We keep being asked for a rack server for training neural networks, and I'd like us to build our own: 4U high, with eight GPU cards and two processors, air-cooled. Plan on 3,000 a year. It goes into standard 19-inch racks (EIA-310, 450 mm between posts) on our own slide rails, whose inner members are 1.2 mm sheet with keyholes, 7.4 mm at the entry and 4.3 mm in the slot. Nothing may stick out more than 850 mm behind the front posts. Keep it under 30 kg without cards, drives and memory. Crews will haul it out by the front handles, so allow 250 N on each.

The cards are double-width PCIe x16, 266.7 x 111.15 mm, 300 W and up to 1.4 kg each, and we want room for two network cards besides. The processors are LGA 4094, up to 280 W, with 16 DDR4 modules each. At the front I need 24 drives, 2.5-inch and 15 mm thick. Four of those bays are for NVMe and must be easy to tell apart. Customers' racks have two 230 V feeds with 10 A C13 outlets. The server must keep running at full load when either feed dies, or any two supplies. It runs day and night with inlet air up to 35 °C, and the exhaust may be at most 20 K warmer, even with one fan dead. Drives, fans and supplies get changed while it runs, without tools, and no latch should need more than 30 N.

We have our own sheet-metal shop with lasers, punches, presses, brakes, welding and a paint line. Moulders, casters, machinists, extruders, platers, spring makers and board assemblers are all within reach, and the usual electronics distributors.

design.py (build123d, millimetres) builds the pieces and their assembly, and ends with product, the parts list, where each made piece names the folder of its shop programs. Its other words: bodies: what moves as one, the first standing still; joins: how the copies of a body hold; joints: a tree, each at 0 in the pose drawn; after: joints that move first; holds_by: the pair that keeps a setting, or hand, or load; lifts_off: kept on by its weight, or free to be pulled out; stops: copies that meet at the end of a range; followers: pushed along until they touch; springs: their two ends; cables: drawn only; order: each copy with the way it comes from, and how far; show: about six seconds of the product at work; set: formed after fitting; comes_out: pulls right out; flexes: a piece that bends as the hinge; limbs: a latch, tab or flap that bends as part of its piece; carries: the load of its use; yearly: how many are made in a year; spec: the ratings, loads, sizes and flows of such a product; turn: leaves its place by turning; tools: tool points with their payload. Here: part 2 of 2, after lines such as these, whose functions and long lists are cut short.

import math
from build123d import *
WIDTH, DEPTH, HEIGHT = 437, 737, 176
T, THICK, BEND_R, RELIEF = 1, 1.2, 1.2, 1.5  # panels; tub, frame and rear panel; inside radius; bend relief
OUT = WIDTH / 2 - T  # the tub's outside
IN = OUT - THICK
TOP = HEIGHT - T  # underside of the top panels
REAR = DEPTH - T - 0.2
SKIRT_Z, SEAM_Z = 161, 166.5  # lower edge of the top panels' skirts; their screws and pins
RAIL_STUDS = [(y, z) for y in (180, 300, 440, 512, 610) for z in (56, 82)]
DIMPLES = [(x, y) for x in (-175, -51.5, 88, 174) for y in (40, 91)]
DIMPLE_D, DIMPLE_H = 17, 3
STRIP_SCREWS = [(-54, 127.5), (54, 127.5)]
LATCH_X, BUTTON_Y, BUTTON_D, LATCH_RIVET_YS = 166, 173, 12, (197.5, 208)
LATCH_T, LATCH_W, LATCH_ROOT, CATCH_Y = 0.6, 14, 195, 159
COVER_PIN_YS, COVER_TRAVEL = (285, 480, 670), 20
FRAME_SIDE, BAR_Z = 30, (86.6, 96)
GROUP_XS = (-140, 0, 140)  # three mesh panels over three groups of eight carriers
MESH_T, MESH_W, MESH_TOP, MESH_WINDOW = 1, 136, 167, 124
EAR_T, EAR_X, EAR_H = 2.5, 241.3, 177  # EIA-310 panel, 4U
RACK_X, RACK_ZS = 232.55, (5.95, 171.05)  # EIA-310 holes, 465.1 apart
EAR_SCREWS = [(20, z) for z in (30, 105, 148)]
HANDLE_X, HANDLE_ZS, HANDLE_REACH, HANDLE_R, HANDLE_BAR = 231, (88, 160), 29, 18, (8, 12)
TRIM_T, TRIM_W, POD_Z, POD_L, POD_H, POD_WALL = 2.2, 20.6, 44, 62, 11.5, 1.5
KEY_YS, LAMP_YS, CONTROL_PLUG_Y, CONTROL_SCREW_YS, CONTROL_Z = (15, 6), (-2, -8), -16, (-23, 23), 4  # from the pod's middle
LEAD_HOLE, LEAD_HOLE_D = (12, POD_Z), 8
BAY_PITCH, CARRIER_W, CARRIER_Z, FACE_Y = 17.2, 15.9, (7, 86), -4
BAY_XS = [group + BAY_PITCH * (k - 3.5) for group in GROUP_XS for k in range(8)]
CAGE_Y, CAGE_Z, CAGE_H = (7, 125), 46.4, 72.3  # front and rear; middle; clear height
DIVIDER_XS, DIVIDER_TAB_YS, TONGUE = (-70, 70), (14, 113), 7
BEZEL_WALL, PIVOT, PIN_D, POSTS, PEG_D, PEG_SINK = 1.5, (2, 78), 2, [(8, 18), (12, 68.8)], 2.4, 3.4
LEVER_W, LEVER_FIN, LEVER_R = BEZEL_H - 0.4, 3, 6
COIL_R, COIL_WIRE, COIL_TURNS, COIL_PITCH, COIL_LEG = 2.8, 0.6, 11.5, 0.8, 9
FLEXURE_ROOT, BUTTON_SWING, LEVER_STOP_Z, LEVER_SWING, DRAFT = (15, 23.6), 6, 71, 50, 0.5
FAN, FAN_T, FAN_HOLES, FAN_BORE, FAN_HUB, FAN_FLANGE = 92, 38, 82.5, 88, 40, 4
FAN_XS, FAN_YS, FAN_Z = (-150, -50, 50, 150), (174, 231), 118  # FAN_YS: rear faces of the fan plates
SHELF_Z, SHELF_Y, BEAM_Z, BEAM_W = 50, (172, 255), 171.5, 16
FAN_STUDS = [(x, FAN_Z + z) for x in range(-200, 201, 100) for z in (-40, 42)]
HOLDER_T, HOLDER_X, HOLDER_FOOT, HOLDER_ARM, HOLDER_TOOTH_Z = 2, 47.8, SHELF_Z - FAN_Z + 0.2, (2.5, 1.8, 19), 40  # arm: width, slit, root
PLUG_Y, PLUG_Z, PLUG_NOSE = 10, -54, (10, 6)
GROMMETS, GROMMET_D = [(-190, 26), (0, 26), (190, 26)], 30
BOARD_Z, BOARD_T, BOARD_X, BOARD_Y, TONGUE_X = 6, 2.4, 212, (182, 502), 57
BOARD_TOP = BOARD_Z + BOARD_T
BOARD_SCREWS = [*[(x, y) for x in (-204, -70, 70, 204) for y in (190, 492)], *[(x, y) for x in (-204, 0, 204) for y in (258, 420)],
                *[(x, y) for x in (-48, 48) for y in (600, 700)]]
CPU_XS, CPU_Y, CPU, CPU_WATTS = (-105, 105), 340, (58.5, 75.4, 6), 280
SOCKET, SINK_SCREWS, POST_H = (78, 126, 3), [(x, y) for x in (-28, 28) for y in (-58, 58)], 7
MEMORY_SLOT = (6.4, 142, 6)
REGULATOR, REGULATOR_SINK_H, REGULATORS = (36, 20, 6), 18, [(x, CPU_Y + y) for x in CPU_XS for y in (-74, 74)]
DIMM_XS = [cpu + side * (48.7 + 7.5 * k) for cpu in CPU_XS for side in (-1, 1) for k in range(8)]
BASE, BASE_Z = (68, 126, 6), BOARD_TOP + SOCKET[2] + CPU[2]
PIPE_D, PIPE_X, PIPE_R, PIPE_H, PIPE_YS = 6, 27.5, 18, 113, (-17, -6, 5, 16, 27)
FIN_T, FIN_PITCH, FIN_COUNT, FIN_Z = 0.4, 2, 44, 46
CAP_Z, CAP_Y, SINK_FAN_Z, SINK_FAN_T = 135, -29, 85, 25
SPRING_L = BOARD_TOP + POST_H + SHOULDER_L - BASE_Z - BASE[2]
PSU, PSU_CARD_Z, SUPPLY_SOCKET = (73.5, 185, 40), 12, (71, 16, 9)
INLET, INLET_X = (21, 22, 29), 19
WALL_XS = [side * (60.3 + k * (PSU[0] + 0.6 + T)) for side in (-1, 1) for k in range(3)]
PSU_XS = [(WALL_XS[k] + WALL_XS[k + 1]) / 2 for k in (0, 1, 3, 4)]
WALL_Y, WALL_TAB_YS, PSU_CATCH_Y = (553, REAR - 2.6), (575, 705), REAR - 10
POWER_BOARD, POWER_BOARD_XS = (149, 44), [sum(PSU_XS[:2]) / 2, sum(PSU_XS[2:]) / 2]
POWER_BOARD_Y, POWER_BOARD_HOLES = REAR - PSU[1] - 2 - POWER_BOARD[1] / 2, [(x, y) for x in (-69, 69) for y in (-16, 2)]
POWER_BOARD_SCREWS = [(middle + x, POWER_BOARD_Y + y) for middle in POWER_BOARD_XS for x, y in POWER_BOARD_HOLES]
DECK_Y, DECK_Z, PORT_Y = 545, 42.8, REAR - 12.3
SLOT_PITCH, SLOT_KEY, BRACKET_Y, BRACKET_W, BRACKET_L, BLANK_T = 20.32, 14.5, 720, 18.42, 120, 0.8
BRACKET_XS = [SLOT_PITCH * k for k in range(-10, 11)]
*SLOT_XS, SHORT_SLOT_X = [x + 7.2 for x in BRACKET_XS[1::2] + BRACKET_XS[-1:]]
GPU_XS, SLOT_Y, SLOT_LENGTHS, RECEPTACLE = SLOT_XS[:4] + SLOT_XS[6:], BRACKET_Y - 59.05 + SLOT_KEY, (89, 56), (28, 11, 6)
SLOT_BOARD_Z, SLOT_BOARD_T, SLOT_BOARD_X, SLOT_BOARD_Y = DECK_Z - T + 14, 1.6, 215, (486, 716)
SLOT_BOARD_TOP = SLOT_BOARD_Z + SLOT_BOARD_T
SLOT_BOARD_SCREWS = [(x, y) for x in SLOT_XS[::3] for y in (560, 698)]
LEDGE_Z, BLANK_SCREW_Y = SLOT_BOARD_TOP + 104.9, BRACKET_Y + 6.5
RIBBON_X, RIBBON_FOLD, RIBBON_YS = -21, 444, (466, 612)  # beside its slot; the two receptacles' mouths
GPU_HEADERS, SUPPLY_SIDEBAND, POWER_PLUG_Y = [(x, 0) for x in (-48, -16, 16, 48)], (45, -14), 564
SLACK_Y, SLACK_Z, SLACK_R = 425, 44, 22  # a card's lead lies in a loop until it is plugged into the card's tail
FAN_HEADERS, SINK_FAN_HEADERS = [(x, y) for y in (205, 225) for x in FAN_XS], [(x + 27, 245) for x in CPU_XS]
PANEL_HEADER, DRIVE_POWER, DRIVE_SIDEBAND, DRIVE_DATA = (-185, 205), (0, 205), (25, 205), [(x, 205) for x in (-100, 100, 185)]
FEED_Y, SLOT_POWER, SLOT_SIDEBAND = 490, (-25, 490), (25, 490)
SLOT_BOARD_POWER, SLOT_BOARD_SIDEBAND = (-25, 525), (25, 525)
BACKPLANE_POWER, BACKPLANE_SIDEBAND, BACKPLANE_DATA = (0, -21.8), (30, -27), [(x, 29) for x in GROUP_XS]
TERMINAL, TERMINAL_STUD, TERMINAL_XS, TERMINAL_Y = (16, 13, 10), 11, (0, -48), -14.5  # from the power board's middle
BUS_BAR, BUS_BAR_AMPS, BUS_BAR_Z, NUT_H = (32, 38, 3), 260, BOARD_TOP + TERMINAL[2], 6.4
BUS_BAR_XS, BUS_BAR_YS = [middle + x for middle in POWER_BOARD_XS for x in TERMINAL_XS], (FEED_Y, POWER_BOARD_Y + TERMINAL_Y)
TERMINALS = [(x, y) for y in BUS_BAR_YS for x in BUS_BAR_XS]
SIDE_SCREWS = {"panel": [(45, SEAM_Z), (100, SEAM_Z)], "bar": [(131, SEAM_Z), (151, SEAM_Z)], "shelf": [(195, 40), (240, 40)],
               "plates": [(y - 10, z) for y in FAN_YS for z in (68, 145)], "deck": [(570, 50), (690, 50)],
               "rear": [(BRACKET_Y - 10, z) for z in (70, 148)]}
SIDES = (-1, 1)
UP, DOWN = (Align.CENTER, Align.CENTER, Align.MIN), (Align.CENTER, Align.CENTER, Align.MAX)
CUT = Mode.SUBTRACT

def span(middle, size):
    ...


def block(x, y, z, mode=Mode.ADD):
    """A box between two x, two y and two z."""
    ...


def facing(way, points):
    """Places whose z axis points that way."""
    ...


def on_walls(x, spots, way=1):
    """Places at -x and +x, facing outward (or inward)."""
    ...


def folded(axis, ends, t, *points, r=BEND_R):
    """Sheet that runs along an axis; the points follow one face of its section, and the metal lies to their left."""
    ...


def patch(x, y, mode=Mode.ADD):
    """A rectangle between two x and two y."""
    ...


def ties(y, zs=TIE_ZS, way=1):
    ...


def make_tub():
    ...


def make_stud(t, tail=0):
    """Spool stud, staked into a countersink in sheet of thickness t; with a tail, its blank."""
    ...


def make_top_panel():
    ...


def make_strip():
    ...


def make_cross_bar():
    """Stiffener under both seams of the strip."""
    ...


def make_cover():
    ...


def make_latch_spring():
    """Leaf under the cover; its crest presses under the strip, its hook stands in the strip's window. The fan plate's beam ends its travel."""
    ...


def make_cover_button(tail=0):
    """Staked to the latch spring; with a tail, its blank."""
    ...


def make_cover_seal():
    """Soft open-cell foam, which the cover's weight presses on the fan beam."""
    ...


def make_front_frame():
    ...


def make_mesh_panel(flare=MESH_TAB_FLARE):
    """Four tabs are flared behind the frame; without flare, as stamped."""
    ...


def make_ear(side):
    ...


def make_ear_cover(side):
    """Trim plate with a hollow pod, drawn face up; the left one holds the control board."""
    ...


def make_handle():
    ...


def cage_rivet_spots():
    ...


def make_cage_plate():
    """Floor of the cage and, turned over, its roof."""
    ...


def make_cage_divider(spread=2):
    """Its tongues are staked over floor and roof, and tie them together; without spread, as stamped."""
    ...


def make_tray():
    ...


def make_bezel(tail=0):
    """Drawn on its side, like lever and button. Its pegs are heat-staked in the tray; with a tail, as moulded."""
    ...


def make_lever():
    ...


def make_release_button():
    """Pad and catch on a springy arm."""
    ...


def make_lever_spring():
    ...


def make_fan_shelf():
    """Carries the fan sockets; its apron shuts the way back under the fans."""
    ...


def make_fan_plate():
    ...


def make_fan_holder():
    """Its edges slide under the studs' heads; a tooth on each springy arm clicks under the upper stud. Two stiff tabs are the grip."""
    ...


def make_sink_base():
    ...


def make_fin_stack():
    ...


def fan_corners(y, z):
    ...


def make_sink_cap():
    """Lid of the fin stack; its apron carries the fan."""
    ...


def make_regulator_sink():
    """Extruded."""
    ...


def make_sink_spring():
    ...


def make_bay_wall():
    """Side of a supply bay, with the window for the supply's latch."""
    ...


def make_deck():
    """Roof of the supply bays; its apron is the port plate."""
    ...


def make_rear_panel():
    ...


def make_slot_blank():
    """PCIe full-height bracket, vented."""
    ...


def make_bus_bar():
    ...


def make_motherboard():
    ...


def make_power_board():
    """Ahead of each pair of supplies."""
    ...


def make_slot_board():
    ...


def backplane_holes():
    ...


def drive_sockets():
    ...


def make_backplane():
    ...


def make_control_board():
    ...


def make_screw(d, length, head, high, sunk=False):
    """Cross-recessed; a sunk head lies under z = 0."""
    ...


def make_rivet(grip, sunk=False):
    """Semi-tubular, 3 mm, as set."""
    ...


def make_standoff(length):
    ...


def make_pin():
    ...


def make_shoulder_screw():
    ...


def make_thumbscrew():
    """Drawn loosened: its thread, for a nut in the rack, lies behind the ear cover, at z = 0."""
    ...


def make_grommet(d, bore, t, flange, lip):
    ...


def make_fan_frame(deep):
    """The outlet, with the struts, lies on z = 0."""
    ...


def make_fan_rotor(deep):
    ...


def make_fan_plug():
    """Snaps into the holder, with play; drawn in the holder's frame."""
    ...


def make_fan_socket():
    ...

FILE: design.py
def make_processor_socket():
    with BuildPart() as socket:
        Box(SOCKET[0], SOCKET[1], SOCKET[2] + 3, align=UP)
        with Locations((0, 0, SOCKET[2])):
            Box(CPU[0] + 0.2, CPU[1] + 0.2, 3, align=UP, mode=CUT)
        with Locations(SINK_SCREWS):
            Cylinder(3.5, POST_H, align=UP)
            Hole(1.5)
    return socket.part


def make_processor():
    with BuildPart() as processor:
        Box(*CPU[:2], 2.5, align=UP)
        Box(CPU[0] - 4, CPU[1] - 4, CPU[2], align=UP)
    return processor.part


def make_regulator():
    with BuildPart() as regulator:
        Box(*REGULATOR, align=UP)
    return regulator.part

def make_heat_pipe():
    with BuildPart() as pipe:
        with BuildLine(Plane.XZ):
            FilletPolyline((-PIPE_X, PIPE_H), (-PIPE_X, 0), (PIPE_X, 0), (PIPE_X, PIPE_H), radius=PIPE_R)
        with BuildSketch(Plane((-PIPE_X, 0, PIPE_H))):
            Circle(PIPE_D / 2 - 0.02)
        sweep()
    return pipe.part


def make_memory_slot():
    """DDR4 DIMM, 133.35 long."""
    with BuildPart() as slot:
        Box(*MEMORY_SLOT, align=UP)
        with GridLocations(0, 135, 1, 2):
            Box(MEMORY_SLOT[0], 7, 18, align=UP)
        block(span(0, 1.5), span(0, 133.8), (2.4, 18), CUT)
    return slot.part


def make_card_slot(length):
    """PCIe CEM; it runs forward from its rear end."""
    with BuildPart() as slot:
        block(span(0, 7.5), (-length, 0), (0, 11))
        block(span(0, 1.8), (2 - length, -2), (3.4, 11), CUT)
        block(span(0, 1.8), span(-SLOT_KEY, 1.8), (3.4, 11))
    return slot.part


def make_cable_receptacle():
    with BuildPart() as receptacle:
        Box(*RECEPTACLE, align=(Align.CENTER, Align.MIN, Align.MIN))
        block(span(0, 25), (0, 7), (1.4, 4.6), CUT)
        block(span(0, 8), (2, 5), (4.6, 6), CUT)
    return receptacle.part


def make_ribbon():
    """Flat cable from the motherboard to a slot, with a latching plug at each end."""
    ends = list(zip(RIBBON_YS, (BOARD_TOP + 3, SLOT_BOARD_TOP + 3)))
    (y0, z0), (y1, z1) = ends
    with BuildPart() as ribbon:
        add(folded("x", span(0, 24), 1.2, (y1 - 10, z1 + 0.6), (RIBBON_FOLD, z1 + 0.6), (RIBBON_FOLD, z0 - 0.6), (y0 - 10, z0 - 0.6), r=8))
        with Locations([(0, y, z) for y, z in ends]):
            block(span(0, 26), (-14, 0), span(0, 5.4))
            block(span(0, 24.8), (0, 6.8), span(0, 3))
            block(span(0, 7), (2.1, 4.5), (1.5, 2.1))
    return ribbon.part


def make_power_plug():
    """Eight-pole plug of a card's power lead, lying on its side."""
    with BuildPart() as plug:
        Box(9.6, 10, 18, align=(Align.CENTER, Align.MIN, Align.MIN))
        with BuildSketch(Plane.XZ.offset(-10)):
            with Locations((0, 9)), GridLocations(4.2, 4.2, 2, 4):
                Rectangle(3.6, 3.6)
        extrude(amount=-9.6)
    return plug.part


def make_drive_socket():
    """SFF-8639 receptacle."""
    with BuildPart() as socket:
        Box(5, 42.7, 8.5, align=UP)
        block(span(0, 1.5), span(0, 38), (3, 8.5), CUT)
    return socket.part


def make_supply_socket():
    with BuildPart() as socket:
        Box(*SUPPLY_SOCKET, align=(Align.CENTER, Align.MAX, Align.MIN))
        block(span(0, 65), (-11.5, 0), span(PSU_CARD_Z - BOARD_TOP, 1.9), CUT)
        chamfer(socket.faces().sort_by(Axis.Y)[-1].inner_wires()[0].edges(), 1.2)
    return socket.part


def make_power_terminal():
    with BuildPart() as terminal:
        Box(*TERMINAL, align=UP)
        Cylinder(3, TERMINAL[2] + TERMINAL_STUD, align=UP)
        chamfer(terminal.edges().sort_by(Axis.Z)[-1], 0.6)
    return terminal.part


def make_bus_bar_nut():
    """M6, with its conical washer pressed flat."""
    with BuildPart() as nut:
        with BuildSketch():
            RegularPolygon(5, 6, major_radius=False)
        extrude(amount=NUT_H)
        Cylinder(7, 1.4, align=UP)
        Hole(3)
    return nut.part


def make_supply():
    """CRPS module; its rear face lies on y = 0."""
    w, l, h = PSU
    with BuildPart() as supply:
        block(span(0, w), (-l, 0), (0, h))
        block((w / 2 - 4, w / 2), (-45, 0), span(h / 2, 12), CUT)
        with BuildSketch(Plane.XZ):  # fan grille
            with Locations((-17, h / 2)), PolarLocations(12, 8):
                Circle(4)
        extrude(amount=3, mode=CUT)
        with Locations((INLET_X, 0, h / 2)):
            Box(*INLET, align=(Align.CENTER, Align.MAX, Align.CENTER), mode=CUT)
    return supply.part


def make_supply_contacts():
    """CRPS card edge."""
    with BuildPart() as card:
        block(span(0, 64), (-11, 0), span(0, 1.57))
        chamfer(card.edges().group_by(Axis.Y)[0], 0.5)
    return card.part


def make_supply_inlet():
    """IEC 60320 C14; the earth pin makes first."""
    with BuildPart() as inlet:
        Box(*INLET, align=(Align.CENTER, Align.MAX, Align.CENTER))
        block(span(0, 16.3), (-18, 0), span(0, 24.25), CUT)
        for x, z, long in ((-2, -7, 12), (-2, 7, 12), (2, 0, 15)):
            block(span(x, 4), (-18, long - 18), span(z, 2))
    return inlet.part


def make_supply_handle():
    return folded("x", span(0, 5), 3, (0, 4), (26, 4), (26, PSU[2] - 4), (0, PSU[2] - 4), r=3)


def make_supply_latch():
    x, catch = PSU[0] / 2, PSU_CATCH_Y - REAR
    with BuildPart() as latch:
        with BuildSketch(Plane.XY.offset(PSU[2] / 2)):
            patch((x - 0.8, x), (-45, 18))
            Polygon((x, catch - 6), (x + 1.3, catch - 1), (x + 1.3, catch), (x, catch), align=None)
        extrude(amount=4, both=True)
    return latch.part


# ---------------------------------------------------------------- places

def spots(points, z):
    return [Pos(x, y, z) for x, y in points]


BAYS = [Pos(x, 0, 0) for x in BAY_XS]
RIB_X = BEZEL_WALL - CARRIER_W / 2
COIL_X = RIB_X + LEVER_FIN + 0.7
FAN_PLACES = [Plane((x, y + 0.1 + HOLDER_T, FAN_Z), x_dir=(-1, 0, 0), z_dir=(0, 1, 0)).location for y in FAN_YS for x in FAN_XS]
FAN_SEAT = Location((0, 0, FAN_T), (0, 180, 0))
SINKS = [Pos(x, CPU_Y, 0) for x in CPU_XS]
SINK_FAN_SEAT = Location((0, CAP_Y, SINK_FAN_Z), (90, 0, 0))
PODS = [Location((side * HANDLE_X, -EAR_T, POD_Z), (90, 0, 0)) for side in SIDES]
BACKPLANE = Location((0, CAGE_Y[1] + BOARD_T, CAGE_Z), (90, 0, 0))
WALL_SCREWS = [place for name, where in SIDE_SCREWS.items() for place in on_walls(WIDTH / 2 if name in ("panel", "bar") else OUT, where)]

if __name__ == "__main__":
    rail_stud, stud, rivet, latch_rivet = make_stud(THICK), make_stud(T), make_rivet(THICK + T), make_rivet(T + LATCH_T, True)
    latch_spring, cover_button, mesh, handle = make_latch_spring(), make_cover_button(), make_mesh_panel(), make_handle()
    cage_plate, divider, tray, bezel, lever = make_cage_plate(), make_cage_divider(), make_tray(), make_bezel(), make_lever()
    button, lever_spring, pin, drive_socket = make_release_button(), make_lever_spring(), make_pin(), make_drive_socket()
    fan_plate, holder, fan_plug, fan_socket = make_fan_plate(), make_fan_holder(), make_fan_plug(), make_fan_socket()
    fan, rotor, sink_fan, sink_rotor = make_fan_frame(FAN_T), make_fan_rotor(FAN_T), make_fan_frame(SINK_FAN_T), make_fan_rotor(SINK_FAN_T)
    socket, processor, base, pipe, fins = make_processor_socket(), make_processor(), make_sink_base(), make_heat_pipe(), make_fin_stack()
    cap, sink_spring, shoulder_screw, memory_slot = make_sink_cap(), make_sink_spring(), make_shoulder_screw(), make_memory_slot()
    card_slot, receptacle, ribbon, blank = make_card_slot(SLOT_LENGTHS[0]), make_cable_receptacle(), make_ribbon(), make_slot_blank()
    bay_wall, supply, supply_latch, supply_socket = make_bay_wall(), make_supply(), make_supply_latch(), make_supply_socket()

    standoff, tall_standoff, power_plug = make_standoff(BOARD_Z), make_standoff(14), make_power_plug()
    chassis_screw, board_screw, ear_screw = make_screw(3, 5, 6, 0.8), make_screw(3, 6, 5.6, 2.4), make_screw(4, 8, 8, 3.1)
    handle_screw, fan_screw = make_screw(4, 12, 7.5, 0, True), make_screw(5, 12, 7, 0, True)
    thumbscrew = make_thumbscrew()
    long_screw, control_screw = make_screw(4, 30, 8, 3.1), make_screw(2, 5, 4, 1.6)
    power_board, regulator, regulator_sink, grommet = make_power_board(), make_regulator(), make_regulator_sink(), make_grommet(GROMMET_D, 24, T, 37, 2.2)
    supply_contacts, supply_inlet, supply_handle = make_supply_contacts(), make_supply_inlet(), make_supply_handle()
    terminal, bus_bar, bus_bar_nut = make_power_terminal(), make_bus_bar(), make_bus_bar_nut()
    on_side = Plane.YZ.location
    assembly = Compound(children=[
        Pos() * make_tub(),  # Tub-1
        *[place * rail_stud for place in on_walls(OUT, RAIL_STUDS)],  # Rail stud
        Pos() * make_top_panel(),  # Top panel-1
        *[Location((x, y, HEIGHT - DIMPLE_H), (180, 0, 0)) * standoff for x, y in DIMPLES],  # Panel standoff
        Pos() * make_strip(),  # Top strip-1
        Pos() * make_cross_bar(),  # Cross bar-1
        *[place * chassis_screw for place in WALL_SCREWS],  # Wall screw
        *[place * chassis_screw for place in spots(STRIP_SCREWS, HEIGHT)],  # Strip screw
        Pos() * make_cover(),  # Cover-1

        *[place * stud for place in on_walls(OUT + 0.2, [(y, SEAM_Z) for y in COVER_PIN_YS], -1)],  # Cover pin
        *[Pos(side * LATCH_X, 0, TOP) * latch_spring for side in SIDES],  # Latch spring
        *[Pos(side * LATCH_X, BUTTON_Y, TOP) * cover_button for side in SIDES],  # Cover button
        *[Pos(side * LATCH_X, y, HEIGHT) * latch_rivet for side in SIDES for y in LATCH_RIVET_YS],  # Latch rivet
        Pos(0, FAN_YS[1] - 6, TOP) * make_cover_seal(),  # Cover seal-1
        Pos() * make_front_frame(),  # Front frame-1
        *[Pos(x, 0, (BAR_Z[1] + MESH_TOP) / 2) * mesh for x in GROUP_XS],  # Mesh panel
        on_walls(OUT, [LEAD_HOLE], -1)[0] * make_grommet(LEAD_HOLE_D, 5, 1.5, 12, 1.8),  # Lead grommet-1
        Pos() * make_ear(-1),  # Left ear-1
        Pos() * make_ear(1),  # Right ear-1
        PODS[0] * make_ear_cover(-1),  # Left ear cover-1
        PODS[1] * make_ear_cover(1),  # Right ear cover-1
        PODS[0] * Pos(0, 0, CONTROL_Z) * make_control_board(),  # Control board-1
        *[PODS[0] * Location((0, y, CONTROL_Z), (180, 0, 0)) * control_screw for y in CONTROL_SCREW_YS],  # Control screw
        *[Plane((side * HANDLE_X, -EAR_T - TRIM_T, HANDLE_ZS[0]), x_dir=(0, 0, 1), z_dir=(1, 0, 0)).location * handle for side in SIDES],  # Handle
        *[place * handle_screw for place in facing((0, 1, 0), [(side * HANDLE_X, 0, z) for side in SIDES for z in HANDLE_ZS])],  # Handle screw
        *[place * ear_screw for place in on_walls(OUT + EAR_T, EAR_SCREWS)],  # Ear screw
        *[place * thumbscrew for place in facing((0, -1, 0), [(side * RACK_X, -EAR_T, RACK_ZS[0]) for side in SIDES])],  # Thumbscrew
        *[Location((0, 0, CAGE_Z + side * CAGE_H / 2), (0, 90 + 90 * side, 0)) * cage_plate for side in SIDES],  # Cage plate
        *[Pos(x, 0, CAGE_Z) * on_side * divider for x in DIVIDER_XS],  # Cage divider
        *[place * rivet for place in on_walls(OUT, cage_rivet_spots())],  # Cage rivet
        BACKPLANE * make_backplane(),  # Backplane-1
        *[BACKPLANE * place * drive_socket for place in spots(drive_sockets(), BOARD_T)],  # Drive socket
        *[BACKPLANE * Location((x, y), (180, 0, 0)) * board_screw for x, y in backplane_holes()],  # Backplane screw
        *[bay * tray for bay in BAYS],  # Tray
        *[bay * Pos(RIB_X, 0) * on_side * bezel for bay in BAYS],  # Bezel
        *[bay * Pos(RIB_X + 0.2 + LEVER_FIN, 0) * on_side * lever for bay in BAYS],  # Lever
        *[bay * Pos(RIB_X + 0.2, 0) * on_side * button for bay in BAYS[:20]],  # Release button
        *[bay * Pos(RIB_X + 0.2, 0) * on_side * button for bay in BAYS[20:]],  # NVMe release button
        *[bay * Pos(COIL_X, *PIVOT) * on_side * lever_spring for bay in BAYS],  # Lever spring
        *[bay * Pos(-CARRIER_W / 2, *PIVOT) * on_side * pin for bay in BAYS],  # Lever pin
        Pos() * make_fan_shelf(),  # Fan shelf-1
        *[place * grommet for place in facing((0, 1, 0), [(x, SHELF_Y[0], z) for x, z in GROMMETS])],  # Grommet
        *[Pos(x, y + PLUG_Y, SHELF_Z) * fan_socket for y in FAN_YS for x in FAN_XS],  # Fan socket
        *[Pos(0, y) * fan_plate for y in FAN_YS],  # Fan plate
        *[place * stud for place in facing((0, 1, 0), [(x, y, z) for y in FAN_YS for x, z in FAN_STUDS])],  # Fan stud
        *[place * holder for place in FAN_PLACES],  # Fan holder
        *[place * FAN_SEAT * fan for place in FAN_PLACES],  # Fan frame
        *[place * FAN_SEAT * rotor for place in FAN_PLACES],  # Fan rotor
        *[place * fan_plug for place in FAN_PLACES],  # Fan plug
        *[place * Location((side * FAN_HOLES / 2, -FAN_HOLES / 2, -HOLDER_T), (180, 0, 0)) * fan_screw for place in FAN_PLACES for side in SIDES],  # Fan screw
        *[place * standoff for place in spots(BOARD_SCREWS + POWER_BOARD_SCREWS, 0)],  # Board standoff
        Pos(0, 0, BOARD_Z) * make_motherboard(),  # Motherboard-1
        *[place * board_screw for place in spots(BOARD_SCREWS, BOARD_TOP)],  # Motherboard screw
        *[Pos(x, CPU_Y, BOARD_TOP) * memory_slot for x in DIMM_XS],  # Memory slot
        *[place * regulator for place in spots(REGULATORS, BOARD_TOP)],  # Regulator
        *[place * regulator_sink for place in spots(REGULATORS, BOARD_TOP + REGULATOR[2])],  # Regulator sink
        *[Pos(x, POWER_BOARD_Y, BOARD_Z) * power_board for x in POWER_BOARD_XS],  # Power board
        *[place * board_screw for place in spots(POWER_BOARD_SCREWS, BOARD_TOP)],  # Power board screw
        *[Pos(x, REAR - PSU[1], BOARD_TOP) * supply_socket for x in PSU_XS],  # Supply socket
        *[place * terminal for place in spots(TERMINALS, BOARD_TOP)],  # Power terminal
        *[Pos(x, sum(BUS_BAR_YS) / 2, BUS_BAR_Z) * bus_bar for x in BUS_BAR_XS],  # Bus bar
        *[place * bus_bar_nut for place in spots(TERMINALS, BUS_BAR_Z + BUS_BAR[2])],  # Bus bar nut
        *[Pos(x + RIBBON_X, RIBBON_YS[0], BOARD_TOP) * receptacle for x in SLOT_XS],  # Host receptacle
        *[sink * Pos(0, 0, BOARD_TOP) * socket for sink in SINKS],  # Processor socket
        *[sink * Pos(0, 0, BOARD_TOP + SOCKET[2]) * processor for sink in SINKS],  # Processor
        *[sink * Pos(0, 0, BASE_Z) * base for sink in SINKS],  # Sink base
        *[sink * Pos(0, y, BASE_Z + BASE[2]) * pipe for sink in SINKS for y in PIPE_YS],  # Heat pipe
        *[sink * Pos(0, 0, FIN_Z) * fins for sink in SINKS],  # Fin stack
        *[sink * cap for sink in SINKS],  # Sink cap
        *[sink * place * sink_spring for sink in SINKS for place in spots(SINK_SCREWS, BASE_Z + BASE[2])],  # Sink spring
        *[sink * place * shoulder_screw for sink in SINKS for place in spots(SINK_SCREWS, BOARD_TOP + POST_H)],  # Sink screw
        *[sink * SINK_FAN_SEAT * sink_fan for sink in SINKS],  # Sink fan frame
        *[sink * SINK_FAN_SEAT * sink_rotor for sink in SINKS],  # Sink fan rotor
        *[sink * place * long_screw for sink in SINKS for place in facing((0, -1, 0), fan_corners(CAP_Y - SINK_FAN_T, SINK_FAN_Z))],  # Sink fan screw
        *[Pos(x, 0) * on_side * bay_wall for x in WALL_XS],  # Bay wall
        Pos() * make_deck(),  # Deck-1
        *[place * tall_standoff for place in spots(SLOT_BOARD_SCREWS, DECK_Z - T)],  # Deck standoff
        Pos(0, 0, SLOT_BOARD_Z) * make_slot_board(),  # Slot board-1
        *[place * board_screw for place in spots(SLOT_BOARD_SCREWS, SLOT_BOARD_TOP)],  # Slot board screw
        *[Pos(x, SLOT_Y, SLOT_BOARD_TOP) * card_slot for x in SLOT_XS],  # Card slot
        Pos(SHORT_SLOT_X, SLOT_Y, SLOT_BOARD_TOP) * make_card_slot(SLOT_LENGTHS[1]),  # Short card slot-1
        *[Pos(x + RIBBON_X, RIBBON_YS[1], SLOT_BOARD_TOP) * receptacle for x in SLOT_XS],  # Slot receptacle
        *[Pos(x + RIBBON_X, 0) * ribbon for x in GPU_XS],  # Ribbon cable
        *[Pos(x, POWER_PLUG_Y, SLOT_BOARD_TOP) * power_plug for x in GPU_XS],  # Card power plug
        Pos() * make_rear_panel(),  # Rear panel-1
        *[place * chassis_screw for place in ties(REAR + THICK)],  # Rear screw
        *[Pos(x, BRACKET_Y, LEDGE_Z) * blank for x in BRACKET_XS],  # Slot blank
        *[Pos(x, BLANK_SCREW_Y, LEDGE_Z + BLANK_T) * board_screw for x in BRACKET_XS],  # Blank screw
        *[Pos(x, REAR, THICK) * supply for x in PSU_XS],  # Power supply
        *[Pos(x, REAR - PSU[1], PSU_CARD_Z) * supply_contacts for x in PSU_XS],  # Supply contacts
        *[Pos(x + INLET_X, REAR, THICK + PSU[2] / 2) * supply_inlet for x in PSU_XS],  # Supply inlet
        *[Pos(x + 4, REAR, THICK) * supply_handle for x in PSU_XS],  # Supply handle
        *[Pos(x, REAR, THICK) * supply_latch for x in PSU_XS],  # Supply latch
    ])

# ---------------------------------------------------------------- product


def named(piece, numbers):
    """Copies of a piece: the first so many, or those with these numbers."""
    return [f"{piece}-{n}" for n in (range(1, numbers + 1) if isinstance(numbers, int) else numbers)]


def made(folder, material="galvanised steel DX51D", finish="zinc steel", **more):
    return {"folder": folder, "material": material, "finish": finish, **more}


def bought(name, finish="black plastic", material="PBT-GF30 V0", **more):
    return {"bought": name, "material": material, "finish": finish, **more}


def thread(d, top, bottom, male=True, pitch=None, at=(0, 0)):
    return {"male": male, "d": d, "pitch": pitch or {2: 0.4, 3: 0.5, 4: 0.7, 6: 1}[d], "from": [*at, top], "to": [*at, bottom]}


def steel(name, *threads):
    return bought(name, "zinc steel", "mild steel", threads=list(threads))


def put(copies, way, travel=30):
    return {"put": copies, "from": way, "travel": travel}


def from_both_sides(piece, first, count, way=1):
    return [put(named(piece, range(first + k * count, first + (k + 1) * count)), [side * way, 0, 0]) for k, side in enumerate(SIDES)]


def wall_screws(name):
    before = list(SIDE_SCREWS.values())[:list(SIDE_SCREWS).index(name)]
    return from_both_sides("Wall screw", 1 + 2 * sum(map(len, before)), len(SIDE_SCREWS[name]))


def group(name, *steps):
    return {"group": name, "steps": list(steps)}


def first(*copies):
    return {"put": list(copies)}


def each(n, *pieces):
    return [f"{piece}-{n}" for piece in pieces]


def joined(copies, to, how):
    return [[copy, to, how] for copy in copies]


def release(n):
    return f"Release button-{n}" if n <= 20 else f"NVMe release button-{n - 20}"


def fan_studs(n):
    """The upper studs at the left and right of a fan."""
    return named("Fan stud", [2 * (n + (n > 4) + k) for k in (0, 1)])


def lead(d, *ways, on="chassis"):
    return {"d": d, "finish": "black rubber", "through": [[on, list(at), way] for at, way in ways]}


def header(at, high, way=(0, 0, -1)):
    return (*at, BOARD_TOP + high), way


def behind(at, high):
    return (at[0], CAGE_Y[1] + BOARD_T + high, CAGE_Z + at[1]), BACK


def grommet_way(n, dx, dz):
    return (GROMMETS[n][0] + dx, SHELF_Y[0], GROMMETS[n][1] + dz), BACK


def share(piece, n, count):
    """The copies that belong to the n-th unit, which has so many."""
    return named(piece, range(count * (n - 1) + 1, count * n + 1))


ABOVE, BELOW, FRONT, BACK, LEFT, RIGHT = [0, 0, 1], [0, 0, -1], [0, -1, 0], [0, 1, 0], [-1, 0, 0], [1, 0, 0]
CARRIERS, FANS, SUPPLIES, CPUS = range(1, 25), range(1, 9), range(1, 5), (1, 2)
PLASTIC, MAIN_FAN, SINK_FAN = "PC-ABS V0", "fan 92 x 38 12 V 60 W 190 CFM 900 Pa", "fan 92 x 25 12 V 5 W 70 CFM 80 Pa"
SUPPLY = "CRPS power supply 2000 W, 230 V to 12 V, with fan, fuse and C14 inlet"
SUPPLY_PARTS = ("Power supply", "Supply contacts", "Supply inlet", "Supply handle")
COVER = ["Cover-1", "Cover seal-1", *named("Cover pin", 6), *named("Latch spring", 2), *named("Cover button", 2), *named("Latch rivet", 4)]
ROTORS = [*[f"rotor {n}" for n in FANS], *[f"sink rotor {n}" for n in CPUS]]
COVER_FREE = {"left latch": 3, "right latch": 3}
COVER_OFF = {"cover.slide": COVER_TRAVEL, "cover.turn": 45}
FAN_SPOTS = [(x, y) for y in FAN_YS for x in FAN_XS]
ON_MOTHERBOARD = named("Memory slot", 32) + named("Regulator", 4) + named("Host receptacle", 10) + named("Processor socket", 2) + named("Power terminal", 4)
ON_POWER_BOARD = {n: share("Supply socket", n, 2) + share("Power terminal", n + 2, 2) for n in (1, 2)}

product = {
    "name": "4U rack server for eight GPU cards",
    "yearly": 3000,
    "pieces": {
        "Tub": made("tub"), "Top panel": made("top_panel"), "Top strip": made("strip"), "Cross bar": made("cross_bar"), "Cover": made("cover"),
        "Cage plate": made("cage_plate"), "Cage divider": made("cage_divider", set=True), "Tray": made("tray"),
        "Fan shelf": made("fan_shelf"), "Fan plate": made("fan_plate"), "Bay wall": made("bay_wall"), "Deck": made("deck"),
        "Rear panel": made("rear_panel"), "Slot blank": made("slot_blank"), "Left ear": made("left_ear"), "Right ear": made("right_ear"),
        "Front frame": made("front_frame", "steel DC01", "black paint"),
        "Mesh panel": made("mesh_panel", "steel DC01", "black paint", set=True),
        "Rail stud": made("rail_stud", "cold-heading steel C10C", set=True),
        "Cover pin": made("stud", "cold-heading steel C10C", set=True),
        "Fan stud": made("stud", "cold-heading steel C10C", set=True),
        "Cover button": made("cover_button", "cold-heading steel C10C", "nickel", set=True),
        "Latch spring": made("latch_spring", "stainless spring steel 301", "stainless steel", flexible=True),
        "Cover seal": made("cover_seal", "foam", "dark grey foam"),
        "Left ear cover": made("left_ear_cover", "zinc", "#d0d3d6 paint"), "Right ear cover": made("right_ear_cover", "zinc", "#d0d3d6 paint"),
        "Handle": made("handle", "aluminium 6063-T6", "aluminium"),
        "Bezel": made("bezel", PLASTIC, "black plastic", set=True), "Lever": made("lever", PLASTIC, "black plastic"),
        "Release button": made("release_button", PLASTIC, "#9c3550 plastic"),
        "NVMe release button": made("release_button", PLASTIC, "#e88a2a plastic"),
        "Lever spring": made("lever_spring", "stainless spring steel 301", "stainless steel", flexible=True),
        "Fan holder": made("fan_holder", PLASTIC, "#d2bf9e plastic"),
        "Sink base": made("sink_base", "copper", "nickel"), "Fin stack": made("fin_stack", "aluminium 1050-H14", "nickel"),
        "Sink cap": made("sink_cap", "aluminium 5052-H32", "nickel"), "Sink spring": made("sink_spring", "spring steel", "steel"),
        "Motherboard": made("motherboard", "FR4", "green"), "Slot board": made("slot_board", "FR4", "green"),
        "Backplane": made("backplane", "FR4", "green"), "Control board": made("control_board", "FR4", "green"),
        "Power board": made("power_board", "FR4", "green"), "Regulator sink": made("regulator_sink", "aluminium 6063-T6", "black anodised aluminium"),
        "Bus bar": made("bus_bar", "copper", "tin"),

        **{name: steel("wafer-head screw M3 x 5", thread(3, 0, -5)) for name in ("Wall screw", "Strip screw", "Rear screw")},
        **{name: {"bought": "ISO7045 M3x6"} for name in ("Backplane screw", "Motherboard screw", "Power board screw", "Slot board screw", "Blank screw")},
        "Ear screw": {"bought": "ISO7045 M4x8"}, "Sink fan screw": steel("pan-head screw M4 x 30 with locking patch", thread(4, 0, -30)),
        "Control screw": steel("pan-head screw M2 x 5", thread(2, 0, -5)),
        "Handle screw": steel("countersunk screw DIN 965 M4 x 12", thread(4, -2.2, -12)),
        "Thumbscrew": steel("knurled thumbscrew M6, turned to order, knob 11 x 18, neck 4.4 x 8.2"),
        "Fan screw": steel("countersunk self-tapping fan screw 5 x 12", thread(5, -1, -12, pitch=-1.6)),
        "Sink screw": steel("shoulder screw 4 x 20, M3", thread(3, 0, -5)),
        "Bus bar nut": steel("hexagon nut M6 with captive conical washer", thread(6, NUT_H, 0, False)),
        "Cage rivet": {**steel("semi-tubular rivet 3 x 4, oval head, steel, grips 2.2"), "set": True},
        "Latch rivet": {**steel("semi-tubular rivet 3 x 3.5, countersunk, steel, grips 1.6"), "set": True},
        "Panel standoff": {"bought": "STANDOFF M3x6"}, "Board standoff": {"bought": "STANDOFF M3x6"}, "Deck standoff": {"bought": "STANDOFF M3x14"},
        "Lever pin": steel("knurled pin 2 x 16"),
        "Grommet": bought("rubber grommet, blind, for a 30 mm hole, 30 x 24, 1 mm panel", "black rubber", "rubber", flexible=True),
        "Lead grommet": bought("rubber grommet for an 8 mm hole, 8 x 5, 1.5 mm panel", "black rubber", "rubber", flexible=True),
        "Fan frame": bought(MAIN_FAN, grams=160), "Fan rotor": bought(MAIN_FAN, "dark grey plastic", grams=110),
        "Fan plug": bought("blind-mate plug, 4 poles, 8 A, float 0.3", grams=2),
        "Sink fan frame": bought(SINK_FAN, grams=55), "Sink fan rotor": bought(SINK_FAN, "dark grey plastic", grams=35),
        "Fan socket": bought("blind-mate panel socket, 4 poles, 8 A"),
        "Processor socket": bought("LGA 4094 socket in its steel frame", "steel", "stainless steel 304", grams=150,
                                   threads=[thread(3, POST_H, 0, False, at=at) for at in SINK_SCREWS]),
        "Processor": bought(f"server processor LGA 4094, {CPU_WATTS} W", "nickel", "copper", grams=110),
        "Regulator": bought("multiphase step-down module, 12 V to 1.25 V, 130 A, loss 9 W", grams=14),
        "Heat pipe": bought("heat pipe 6 x 265", "nickel", "copper", grams=24),
        "Memory slot": bought("DDR4 DIMM socket, 288 contacts", "#16246e plastic"),
        "Card slot": bought("PCIe x16 slot, 164 contacts"), "Short card slot": bought("PCIe x8 slot, 98 contacts"),
        "Host receptacle": bought("PCIe cable receptacle, 16 lanes", "#e0d8c0 plastic"),

        "Slot receptacle": bought("PCIe cable receptacle, 16 lanes", "#e0d8c0 plastic"),
        "Ribbon cable": bought("flat twin-axial cable, 16 lanes, with latching plugs", "#b8b8bc plastic", "PVC", grams=35),
        "Card power plug": bought("8-pole plug, 4.2 pitch, on a 16 AWG lead", material="PA6 V0"),
        "Drive socket": bought("SFF-8639 drive receptacle"), "Supply socket": bought("CRPS card-edge socket, 200 A"),
        "Power terminal": bought("solder-in power terminal 16 x 13, 30 pins, M6 stud, 300 A", "tin", "brass",
                                 threads=[thread(6, TERMINAL[2] + TERMINAL_STUD, TERMINAL[2])]),
        "Power supply": bought(SUPPLY, "zinc steel", "mild steel", grams=960), "Supply contacts": bought(SUPPLY, "gold", "FR4", grams=5),
        "Supply inlet": bought(SUPPLY, grams=15), "Supply handle": bought(SUPPLY, grams=10),
        "Supply latch": bought(SUPPLY, "#9c3550 plastic", "spring steel", flexible=True),
    },
    "bodies": {
        "chassis": ["Tub-1"],
        "cover": COVER,
        **{f"carrier {n}": [*each(n, "Tray", "Bezel", "Lever pin", "Lever spring"), release(n)] for n in CARRIERS},
        **{f"lever {n}": [f"Lever-{n}"] for n in CARRIERS},
        **{f"fan {n}": each(n, "Fan holder", "Fan frame", "Fan plug") + share("Fan screw", n, 2) for n in FANS},
        **{f"rotor {n}": [f"Fan rotor-{n}"] for n in FANS},
        **{f"sink rotor {n}": [f"Sink fan rotor-{n}"] for n in CPUS},
        **{f"supply {n}": each(n, *SUPPLY_PARTS) for n in SUPPLIES},
        **{f"supply latch {n}": [f"Supply latch-{n}"] for n in SUPPLIES},
    },
    "joins": [
        *joined(named("Rail stud", 20), "Tub-1", "stake"),
        *joined(named("Board standoff", len(BOARD_SCREWS + POWER_BOARD_SCREWS)), "Tub-1", "press"),
        *joined(named("Panel standoff", len(DIMPLES)), "Top panel-1", "press"),
        *joined(named("Deck standoff", len(SLOT_BOARD_SCREWS)), "Deck-1", "press"),
        *joined(named("Cover pin", 6), "Cover-1", "stake"),
        ["Cover seal-1", "Cover-1", "glue"],
        *[[*each(n, "Cover button", "Latch spring"), "stake"] for n in (1, 2)],
        *joined(named("Mesh panel", 3), "Front frame-1", "stake"),
        ["Lead grommet-1", "Tub-1", "snap"],
        *[[*each(n, "Bezel", "Tray"), "stake"] for n in CARRIERS],
        *[[*each(n, "Lever pin", "Bezel"), "press"] for n in CARRIERS],
        *[join for plate in named("Cage plate", 2) for join in joined(named("Cage divider", 2), plate, "stake")],
        *joined(named("Drive socket", 24), "Backplane-1", "solder"),
        *joined(named("Grommet", 3) + named("Fan socket", 8), "Fan shelf-1", "snap"),
        *[join for n in (1, 2) for join in joined(share("Fan stud", n, 10), f"Fan plate-{n}", "stake")],
        *[[*each(n, "Fan plug", "Fan holder"), "snap"] for n in FANS],
        *joined(ON_MOTHERBOARD, "Motherboard-1", "solder"),
        *[[*each(n, "Regulator sink", "Regulator"), "glue"] for n in range(1, 5)],
        *[join for n in (1, 2) for join in joined(ON_POWER_BOARD[n], f"Power board-{n}", "solder")],
        *joined(named("Card slot", 10) + named("Slot receptacle", 10) + ["Short card slot-1"], "Slot board-1", "solder"),
        *[join for n in CPUS for to in each(n, "Sink base", "Fin stack", "Sink cap") for join in joined(share("Heat pipe", n, 5), to, "solder")],
        *joined(named("Card power plug", 8), "Slot board-1", "rests"),
        *[[f"Ribbon cable-{n}", f"{end} receptacle-{SLOT_XS.index(x) + 1}", "snap"] for n, x in enumerate(GPU_XS, 1) for end in ("Host", "Slot")],
    ],
    "joints": [
        # The cover slides back, is tipped up over the tub's rear edge, and lifts off
        {"name": "cover", "type": "turn-slide", "on": "chassis", "moves": "cover", "at": [0, REAR - COVER_TRAVEL, TOP], "axis": BACK, "about": LEFT,
         "range": {"slide": [0, COVER_TRAVEL], "turn": [0, COVER_OFF["cover.turn"]]}, "after": COVER_FREE | {"cover.slide": COVER_TRAVEL},
         "lifts_off": True, "holds_by": "hand"},
        # The heel locks the carrier, and the open lever is pulled; it has no ejecting toe
        *[{"name": f"lever {n}", "type": "hinge", "on": f"carrier {n}", "moves": f"lever {n}", "at": [BAY_XS[n - 1], *PIVOT], "axis": LEFT,
           "range": [0, LEVER_SWING], "after": {f"button {n}": BUTTON_SWING}, "holds_by": [release(n), f"Lever-{n}"]} for n in CARRIERS],
        *[{"name": f"carrier {n}", "type": "slide", "on": "chassis", "moves": f"carrier {n}", "at": [BAY_XS[n - 1], 0, CAGE_Z], "axis": FRONT,
           "range": [0, 125], "after": {f"button {n}": BUTTON_SWING, f"lever {n}": LEVER_SWING}, "comes_out": True} for n in CARRIERS],
        *[{"name": f"fan {n}", "type": "slide", "on": "chassis", "moves": f"fan {n}", "at": [x, y, FAN_Z], "axis": ABOVE,
           "range": [0, 130], "after": COVER_FREE | COVER_OFF, "comes_out": True, "holds_by": [f"Fan holder-{n}", fan_studs(n)[0]]}
          for n, (x, y) in enumerate(FAN_SPOTS, 1)],
        *[{"name": f"rotor {n}", "type": "hinge", "on": f"fan {n}", "moves": f"rotor {n}", "at": [x, y, FAN_Z], "axis": BACK}
          for n, (x, y) in enumerate(FAN_SPOTS, 1)],
        *[{"name": f"sink rotor {n}", "type": "hinge", "on": "chassis", "moves": f"sink rotor {n}", "at": [CPU_XS[n - 1], CPU_Y + CAP_Y, SINK_FAN_Z],
           "axis": BACK} for n in CPUS],
        *[{"name": f"supply {n}", "type": "slide", "on": "chassis", "moves": f"supply {n}", "at": [PSU_XS[n - 1], REAR, THICK], "axis": BACK,
           "range": [0, 200], "after": {f"supply latch {n}": 2.5}, "comes_out": True} for n in SUPPLIES],
        *[{"name": f"supply latch {n}", "type": "hinge", "on": f"supply {n}", "moves": f"supply latch {n}", "at": [PSU_XS[n - 1] + PSU[0] / 2, REAR - 45, 21],
           "axis": ABOVE, "range": [0, 2.5], "flexes": f"Supply latch-{n}"} for n in SUPPLIES],
    ],
    "stops": [
        *[{"joint": "cover.slide", "at": at, "between": ["Cover pin-1", "Tub-1"]} for at in (0, COVER_TRAVEL)],
        *[{"joint": f"lever {n}", "at": at, "between": each(n, "Lever", "Bezel")} for n in CARRIERS for at in (0, LEVER_SWING)],
        *[{"joint": f"carrier {n}", "at": 0, "between": [f"Bezel-{n}", "Cage plate-1"]} for n in CARRIERS],
        *[{"joint": f"fan {n}", "at": 0, "between": [f"Fan holder-{n}", "Fan shelf-1"]} for n in FANS],
        *[{"joint": f"supply {n}", "at": 0, "between": each(n, "Power supply", "Supply socket")} for n in SUPPLIES],
    ],
    "limbs": [
        *[{"name": name, "of": f"Latch spring-{n}", "box": [[-8, 140, -3], [8, LATCH_ROOT, 2]], "at": [SIDES[n - 1] * LATCH_X, LATCH_ROOT, TOP - LATCH_T / 2], "axis": RIGHT,
           "range": [0, 3], "with": [f"Cover button-{n}"]} for n, name in enumerate(COVER_FREE, 1)],
        *[{"name": f"button {n}", "of": release(n), "box": [[-5, 9, -1], [FLEXURE_ROOT[0] - 0.2, 27, 15]], "at": [BAY_XS[n - 1], *FLEXURE_ROOT], "axis": RIGHT,
           "range": [0, BUTTON_SWING]} for n in CARRIERS],
        *[{"name": f"tooth {n}{'ab'[side > 0]}", "of": f"Fan holder-{n}", "at": [x + side * (HOLDER_X - HOLDER_ARM[0] / 2), y, FAN_Z + HOLDER_ARM[2]],
           "box": [[min(reach), HOLDER_ARM[2] + 0.2, -3], [max(reach), FAN / 2 + 1, 1]], "axis": [0, -side, 0], "range": [0, 3.2]}
          for n, (x, y) in enumerate(FAN_SPOTS, 1) for side in SIDES for reach in [span(-side * HOLDER_X, 2 * HOLDER_ARM[0] + 1)]],
    ],
    "followers": [{"joint": tooth, "between": [tooth, stud], "toward": -1} for n in FANS for tooth, stud in zip((f"tooth {n}a", f"tooth {n}b"), fan_studs(n))],
    "springs": [
        *[{"copy": f"Lever spring-{n}", "from": [f"carrier {n}", [BAY_XS[n - 1] + COIL_X, PIVOT[0] + COIL_R, PIVOT[1] - COIL_LEG]],
           "to": [f"lever {n}", [BAY_XS[n - 1] + COIL_X + COIL_TURNS * COIL_PITCH, PIVOT[0] - COIL_R, PIVOT[1] - COIL_LEG]]} for n in CARRIERS],
        *[{"copy": f"Sink spring-{n}", "from": ["chassis", [x, y, BASE_Z + BASE[2]]], "to": ["chassis", [x, y, BASE_Z + BASE[2] + SPRING_L]]}
          for n, (x, y) in enumerate([(cpu + x, CPU_Y + y) for cpu in CPU_XS for x, y in SINK_SCREWS], 1)],
    ],
    "carries": [{"on": [f"Card slot-{SLOT_XS.index(x) + 1}" for x in GPU_XS], "newtons": 110}],  # eight cards
    "cables": [
        *[lead(3, ((x, y + PLUG_Y, FAN_Z - FAN / 2), BELOW), ((x, y + PLUG_Y, FAN_Z + PLUG_Z + 4), BELOW), on=f"fan {n}") for n, (x, y) in enumerate(FAN_SPOTS, 1)],
        *[lead(4, ((x, y + PLUG_Y, SHELF_Z - 8), BELOW), header(at, 12)) for (x, y), at in zip(FAN_SPOTS, FAN_HEADERS)],
        *[lead(3, ((x - 6, CPU_Y + CAP_Y - SINK_FAN_T, SINK_FAN_Z - FAN / 2 + 2), FRONT), header((x, y), 10)) for x, y in SINK_FAN_HEADERS],
        lead(8, behind(BACKPLANE_POWER, 10), grommet_way(1, 0, -3), header(DRIVE_POWER, 12)),
        lead(3, behind(BACKPLANE_SIDEBAND, 4), grommet_way(1, 6, -2), header(DRIVE_SIDEBAND, 4)),
        *[lead(6, behind(at, 9), grommet_way(n, -2, 5), header(DRIVE_DATA[n], 9)) for n, at in enumerate(BACKPLANE_DATA)],
        lead(2.5, ((-HANDLE_X, -5, POD_Z + CONTROL_PLUG_Y), RIGHT), ((-OUT - 5, -2.5, POD_Z - 2), BACK), ((-OUT, *LEAD_HOLE), RIGHT),
             ((1.7 - IN, 40, POD_Z), BACK), ((1.7 - IN, 135, POD_Z), BACK), grommet_way(0, -4, -3), header(PANEL_HEADER, 4)),
        lead(10, header(SLOT_POWER, 12, ABOVE), ((*SLOT_BOARD_POWER, SLOT_BOARD_Z - 11), ABOVE)),
        lead(3, header(SLOT_SIDEBAND, 4, ABOVE), ((*SLOT_BOARD_SIDEBAND, SLOT_BOARD_Z - 4), ABOVE)),
        *[lead(5, ((x + RIBBON_X, RIBBON_YS[0], BOARD_TOP + 3), FRONT), ((x + RIBBON_X, RIBBON_FOLD + 4, 36), ABOVE),
               ((x + RIBBON_X, SLOT_BOARD_Y[0], SLOT_BOARD_TOP + 8), BACK), ((x + RIBBON_X, RIBBON_YS[1], SLOT_BOARD_TOP + 3), BACK)) for x in SLOT_XS[4:6]],
        *[lead(3, header((x + SUPPLY_SIDEBAND[0], POWER_BOARD_Y + SUPPLY_SIDEBAND[1]), 4, ABOVE), header((x + SUPPLY_SIDEBAND[0], FEED_Y), 4)) for x in POWER_BOARD_XS],
        *[lead(7, header(at, 12, ABOVE), ((x, FEED_Y, SLACK_Z), FRONT), ((x, SLACK_Y + SLACK_R, SLACK_Z), FRONT), ((x, SLACK_Y, SLACK_Z + SLACK_R), ABOVE),
               ((x, SLACK_Y + SLACK_R, SLACK_Z + 2 * SLACK_R), BACK), ((x, POWER_PLUG_Y, SLOT_BOARD_TOP + 9), BACK))
          for at, x in zip([(middle + x, POWER_BOARD_Y + y) for middle in POWER_BOARD_XS for x, y in GPU_HEADERS], GPU_XS)],
    ],
    "order": [
        first("Tub-1"), *from_both_sides("Rail stud", 1, len(RAIL_STUDS)), put(named("Board standoff", len(BOARD_SCREWS + POWER_BOARD_SCREWS)), BELOW),
        *[group(f"carrier {n}", first(f"Bezel-{n}"), put([f"Lever pin-{n}", release(n)], RIGHT), put([f"Lever-{n}"], RIGHT),
                put([f"Lever spring-{n}"], RIGHT), put([f"Tray-{n}"], RIGHT)) for n in CARRIERS],
        group("cage", first("Cage plate-1"), put(named("Cage divider", 2), ABOVE), *[put([f"@carrier {n}"], ABOVE) for n in CARRIERS],
              put(["Cage plate-2"], ABOVE)),
        put(["@cage"], FRONT, 140), *from_both_sides("Cage rivet", 1, 4),
        group("backplane", first("Backplane-1"), put(named("Drive socket", 24), FRONT)),
        {"put": ["@backplane"], "path": [[0, 60, 0], [0, 0, 180]]}, put(named("Backplane screw", 8), BACK),
        group("motherboard", first("Motherboard-1"), put(ON_MOTHERBOARD, ABOVE), put(named("Regulator sink", 4), ABOVE)),
        put(["@motherboard"], ABOVE, 180), put(named("Motherboard screw", len(BOARD_SCREWS)), ABOVE), put(named("Processor", 2), ABOVE),
        *[step for n in CPUS for step in (
            group(f"sink {n}", first(f"Sink base-{n}"), put(share("Heat pipe", n, 5), ABOVE), put([f"Fin stack-{n}"], ABOVE, 100),
                  put([f"Sink cap-{n}"], ABOVE, 100), put(each(n, "Sink fan frame", "Sink fan rotor"), FRONT), put(share("Sink fan screw", n, 4), FRONT, 40)),
            put([f"@sink {n}"], ABOVE, 170), put(share("Sink spring", n, 4), ABOVE, 130), put(share("Sink screw", n, 4), ABOVE, 130))],
        *[step for n in (1, 2) for step in (group(f"power board {n}", first(f"Power board-{n}"), put(ON_POWER_BOARD[n], ABOVE)),
                                            put([f"@power board {n}"], ABOVE, 180))], put(named("Power board screw", 8), ABOVE),
        put(named("Bus bar", 4), ABOVE), put(named("Bus bar nut", 8), ABOVE),
        put(named("Bay wall", 6), ABOVE),
        group("deck", first("Deck-1"), put(named("Deck standoff", len(SLOT_BOARD_SCREWS)), BELOW)),
        put(["@deck"], ABOVE, 180), *wall_screws("deck"),
        group("slot board", first("Slot board-1"), put(named("Card slot", 10) + named("Slot receptacle", 10) + ["Short card slot-1"], ABOVE)),
        put(["@slot board"], ABOVE, 130), put(named("Slot board screw", len(SLOT_BOARD_SCREWS)), ABOVE),
        put(["Rear panel-1"], BACK, 40), *wall_screws("rear"), put(named("Rear screw", 4), BACK),
        put(named("Slot blank", 21), ABOVE, 140), put(named("Blank screw", 21), ABOVE),
        {"put": named("Ribbon cable", 8), "path": [[0, -7.3, 0], [0, 0, 170]]},
        put(named("Card power plug", 8), ABOVE, 130),
        group("shelf", first("Fan shelf-1"), put(named("Grommet", 3), FRONT), put(named("Fan socket", 8), ABOVE)),
        put(["@shelf"], ABOVE, 180), *wall_screws("shelf"),
        *[step for n in (1, 2) for step in (group(f"fan plate {n}", first(f"Fan plate-{n}"), put(share("Fan stud", n, 10), BACK)),
                                            put([f"@fan plate {n}"], ABOVE, 130))], *wall_screws("plates"),
        *[step for n in FANS for step in (
            group(f"fan {n}", first(f"Fan holder-{n}"), put(each(n, "Fan frame", "Fan rotor"), BACK, 45), put([f"Fan plug-{n}"], BACK),
                  put(share("Fan screw", n, 2), FRONT)),
            put([f"@fan {n}"], ABOVE, 130))],
        put(["Front frame-1"], FRONT, 40), put(named("Mesh panel", 3), FRONT), put(["Lead grommet-1"], LEFT),
        group("control", first("Left ear cover-1"), put(["Control board-1"], BACK), put(named("Control screw", 2), BACK), put(["Thumbscrew-1"], LEFT)),
        group("right trim", first("Right ear cover-1"), put(["Thumbscrew-2"], RIGHT)),
        *[step for n, ear, trim in ((1, "Left ear-1", "@control"), (2, "Right ear-1", "@right trim")) for step in (
            group(f"ear {n}", first(ear), put([trim], FRONT), put([f"Handle-{n}"], FRONT), put(share("Handle screw", n, 2), BACK)),
            put([f"@ear {n}"], [SIDES[n - 1], 0, 0]))], *from_both_sides("Ear screw", 1, 3),
        put(["Cross bar-1"], ABOVE),
        group("top panel", first("Top panel-1"), put(named("Panel standoff", len(DIMPLES)), ABOVE)),
        put(["@top panel"], ABOVE), *wall_screws("panel"), put(["Top strip-1"], ABOVE), *wall_screws("bar"), put(named("Strip screw", 2), ABOVE),
        *[put(each(n, *SUPPLY_PARTS, "Supply latch"), BACK, 200) for n in SUPPLIES],
        group("cover", first("Cover-1"), *from_both_sides("Cover pin", 1, 3, -1), put(named("Latch spring", 2), BELOW), put(named("Cover button", 2), ABOVE),
              put(named("Latch rivet", 4), ABOVE), put(["Cover seal-1"], BELOW)),
        {"put": ["@cover"], "path": [[0, COVER_TRAVEL, 0], [0, 0, 30]]},
    ],
    "show": [
        {"light": True, "seconds": 0.3},
        {"move": {"button 10": BUTTON_SWING, "supply latch 4": 2.5, **COVER_FREE}, "seconds": 0.3},
        {"move": {"lever 10": LEVER_SWING, "cover.slide": COVER_TRAVEL}, "seconds": 0.5},
        {"move": {"carrier 10": 100, "supply 4": 120, **COVER_OFF}, "seconds": 1},
        {"move": {name: 1080 for name in ROTORS}, "seconds": 1.2, "steady": True},
        {"move": {"fan 7": 110}, "seconds": 0.7},
        {"move": {"fan 7": 0}, "seconds": 0.6},
        {"move": {"carrier 10": 0, "supply 4": 0, "cover.turn": 0}, "seconds": 0.9},
        {"move": {"lever 10": 0, "cover.slide": 0}, "seconds": 0.4},
        {"move": {name: 0 for name in ("button 10", "supply latch 4", *COVER_FREE)}, "seconds": 0.2},
    ],

    "spec": {
        "size": [482.6, None, 177], "grams": 26000, "volts": 230, "watts": 4000,  # fully fitted; one supply of each pair goes to each mains feed
        "mates": [["Left ear-1", "rack 19 4U"], ["Tray-1", "drive 2.5 bay"], ["Power supply-1", "CRPS"], ["Deck-1", "CRPS bay"], ["Supply inlet-1", "C14"],
                  ["Fan frame-1", "fan 92"], ["Fan holder-1", "fan 92 seat"], ["Slot blank-1", "PCIe bracket"]],
        "swap": {"pull": FRONT, "grip": "Handle-1", "tools": False},
        "air": {"in": FRONT, "watts": 4000, "rise": 16, "inlet": 35},  # the rise with one fan stopped
        "amps": dict.fromkeys(named("Bus bar", 4), BUS_BAR_AMPS),  # when the two supplies of one board feed the whole server
        "loads": [{"on": f"Handle-{n}", "newtons": 250, "way": FRONT} for n in (1, 2)],
    },
}
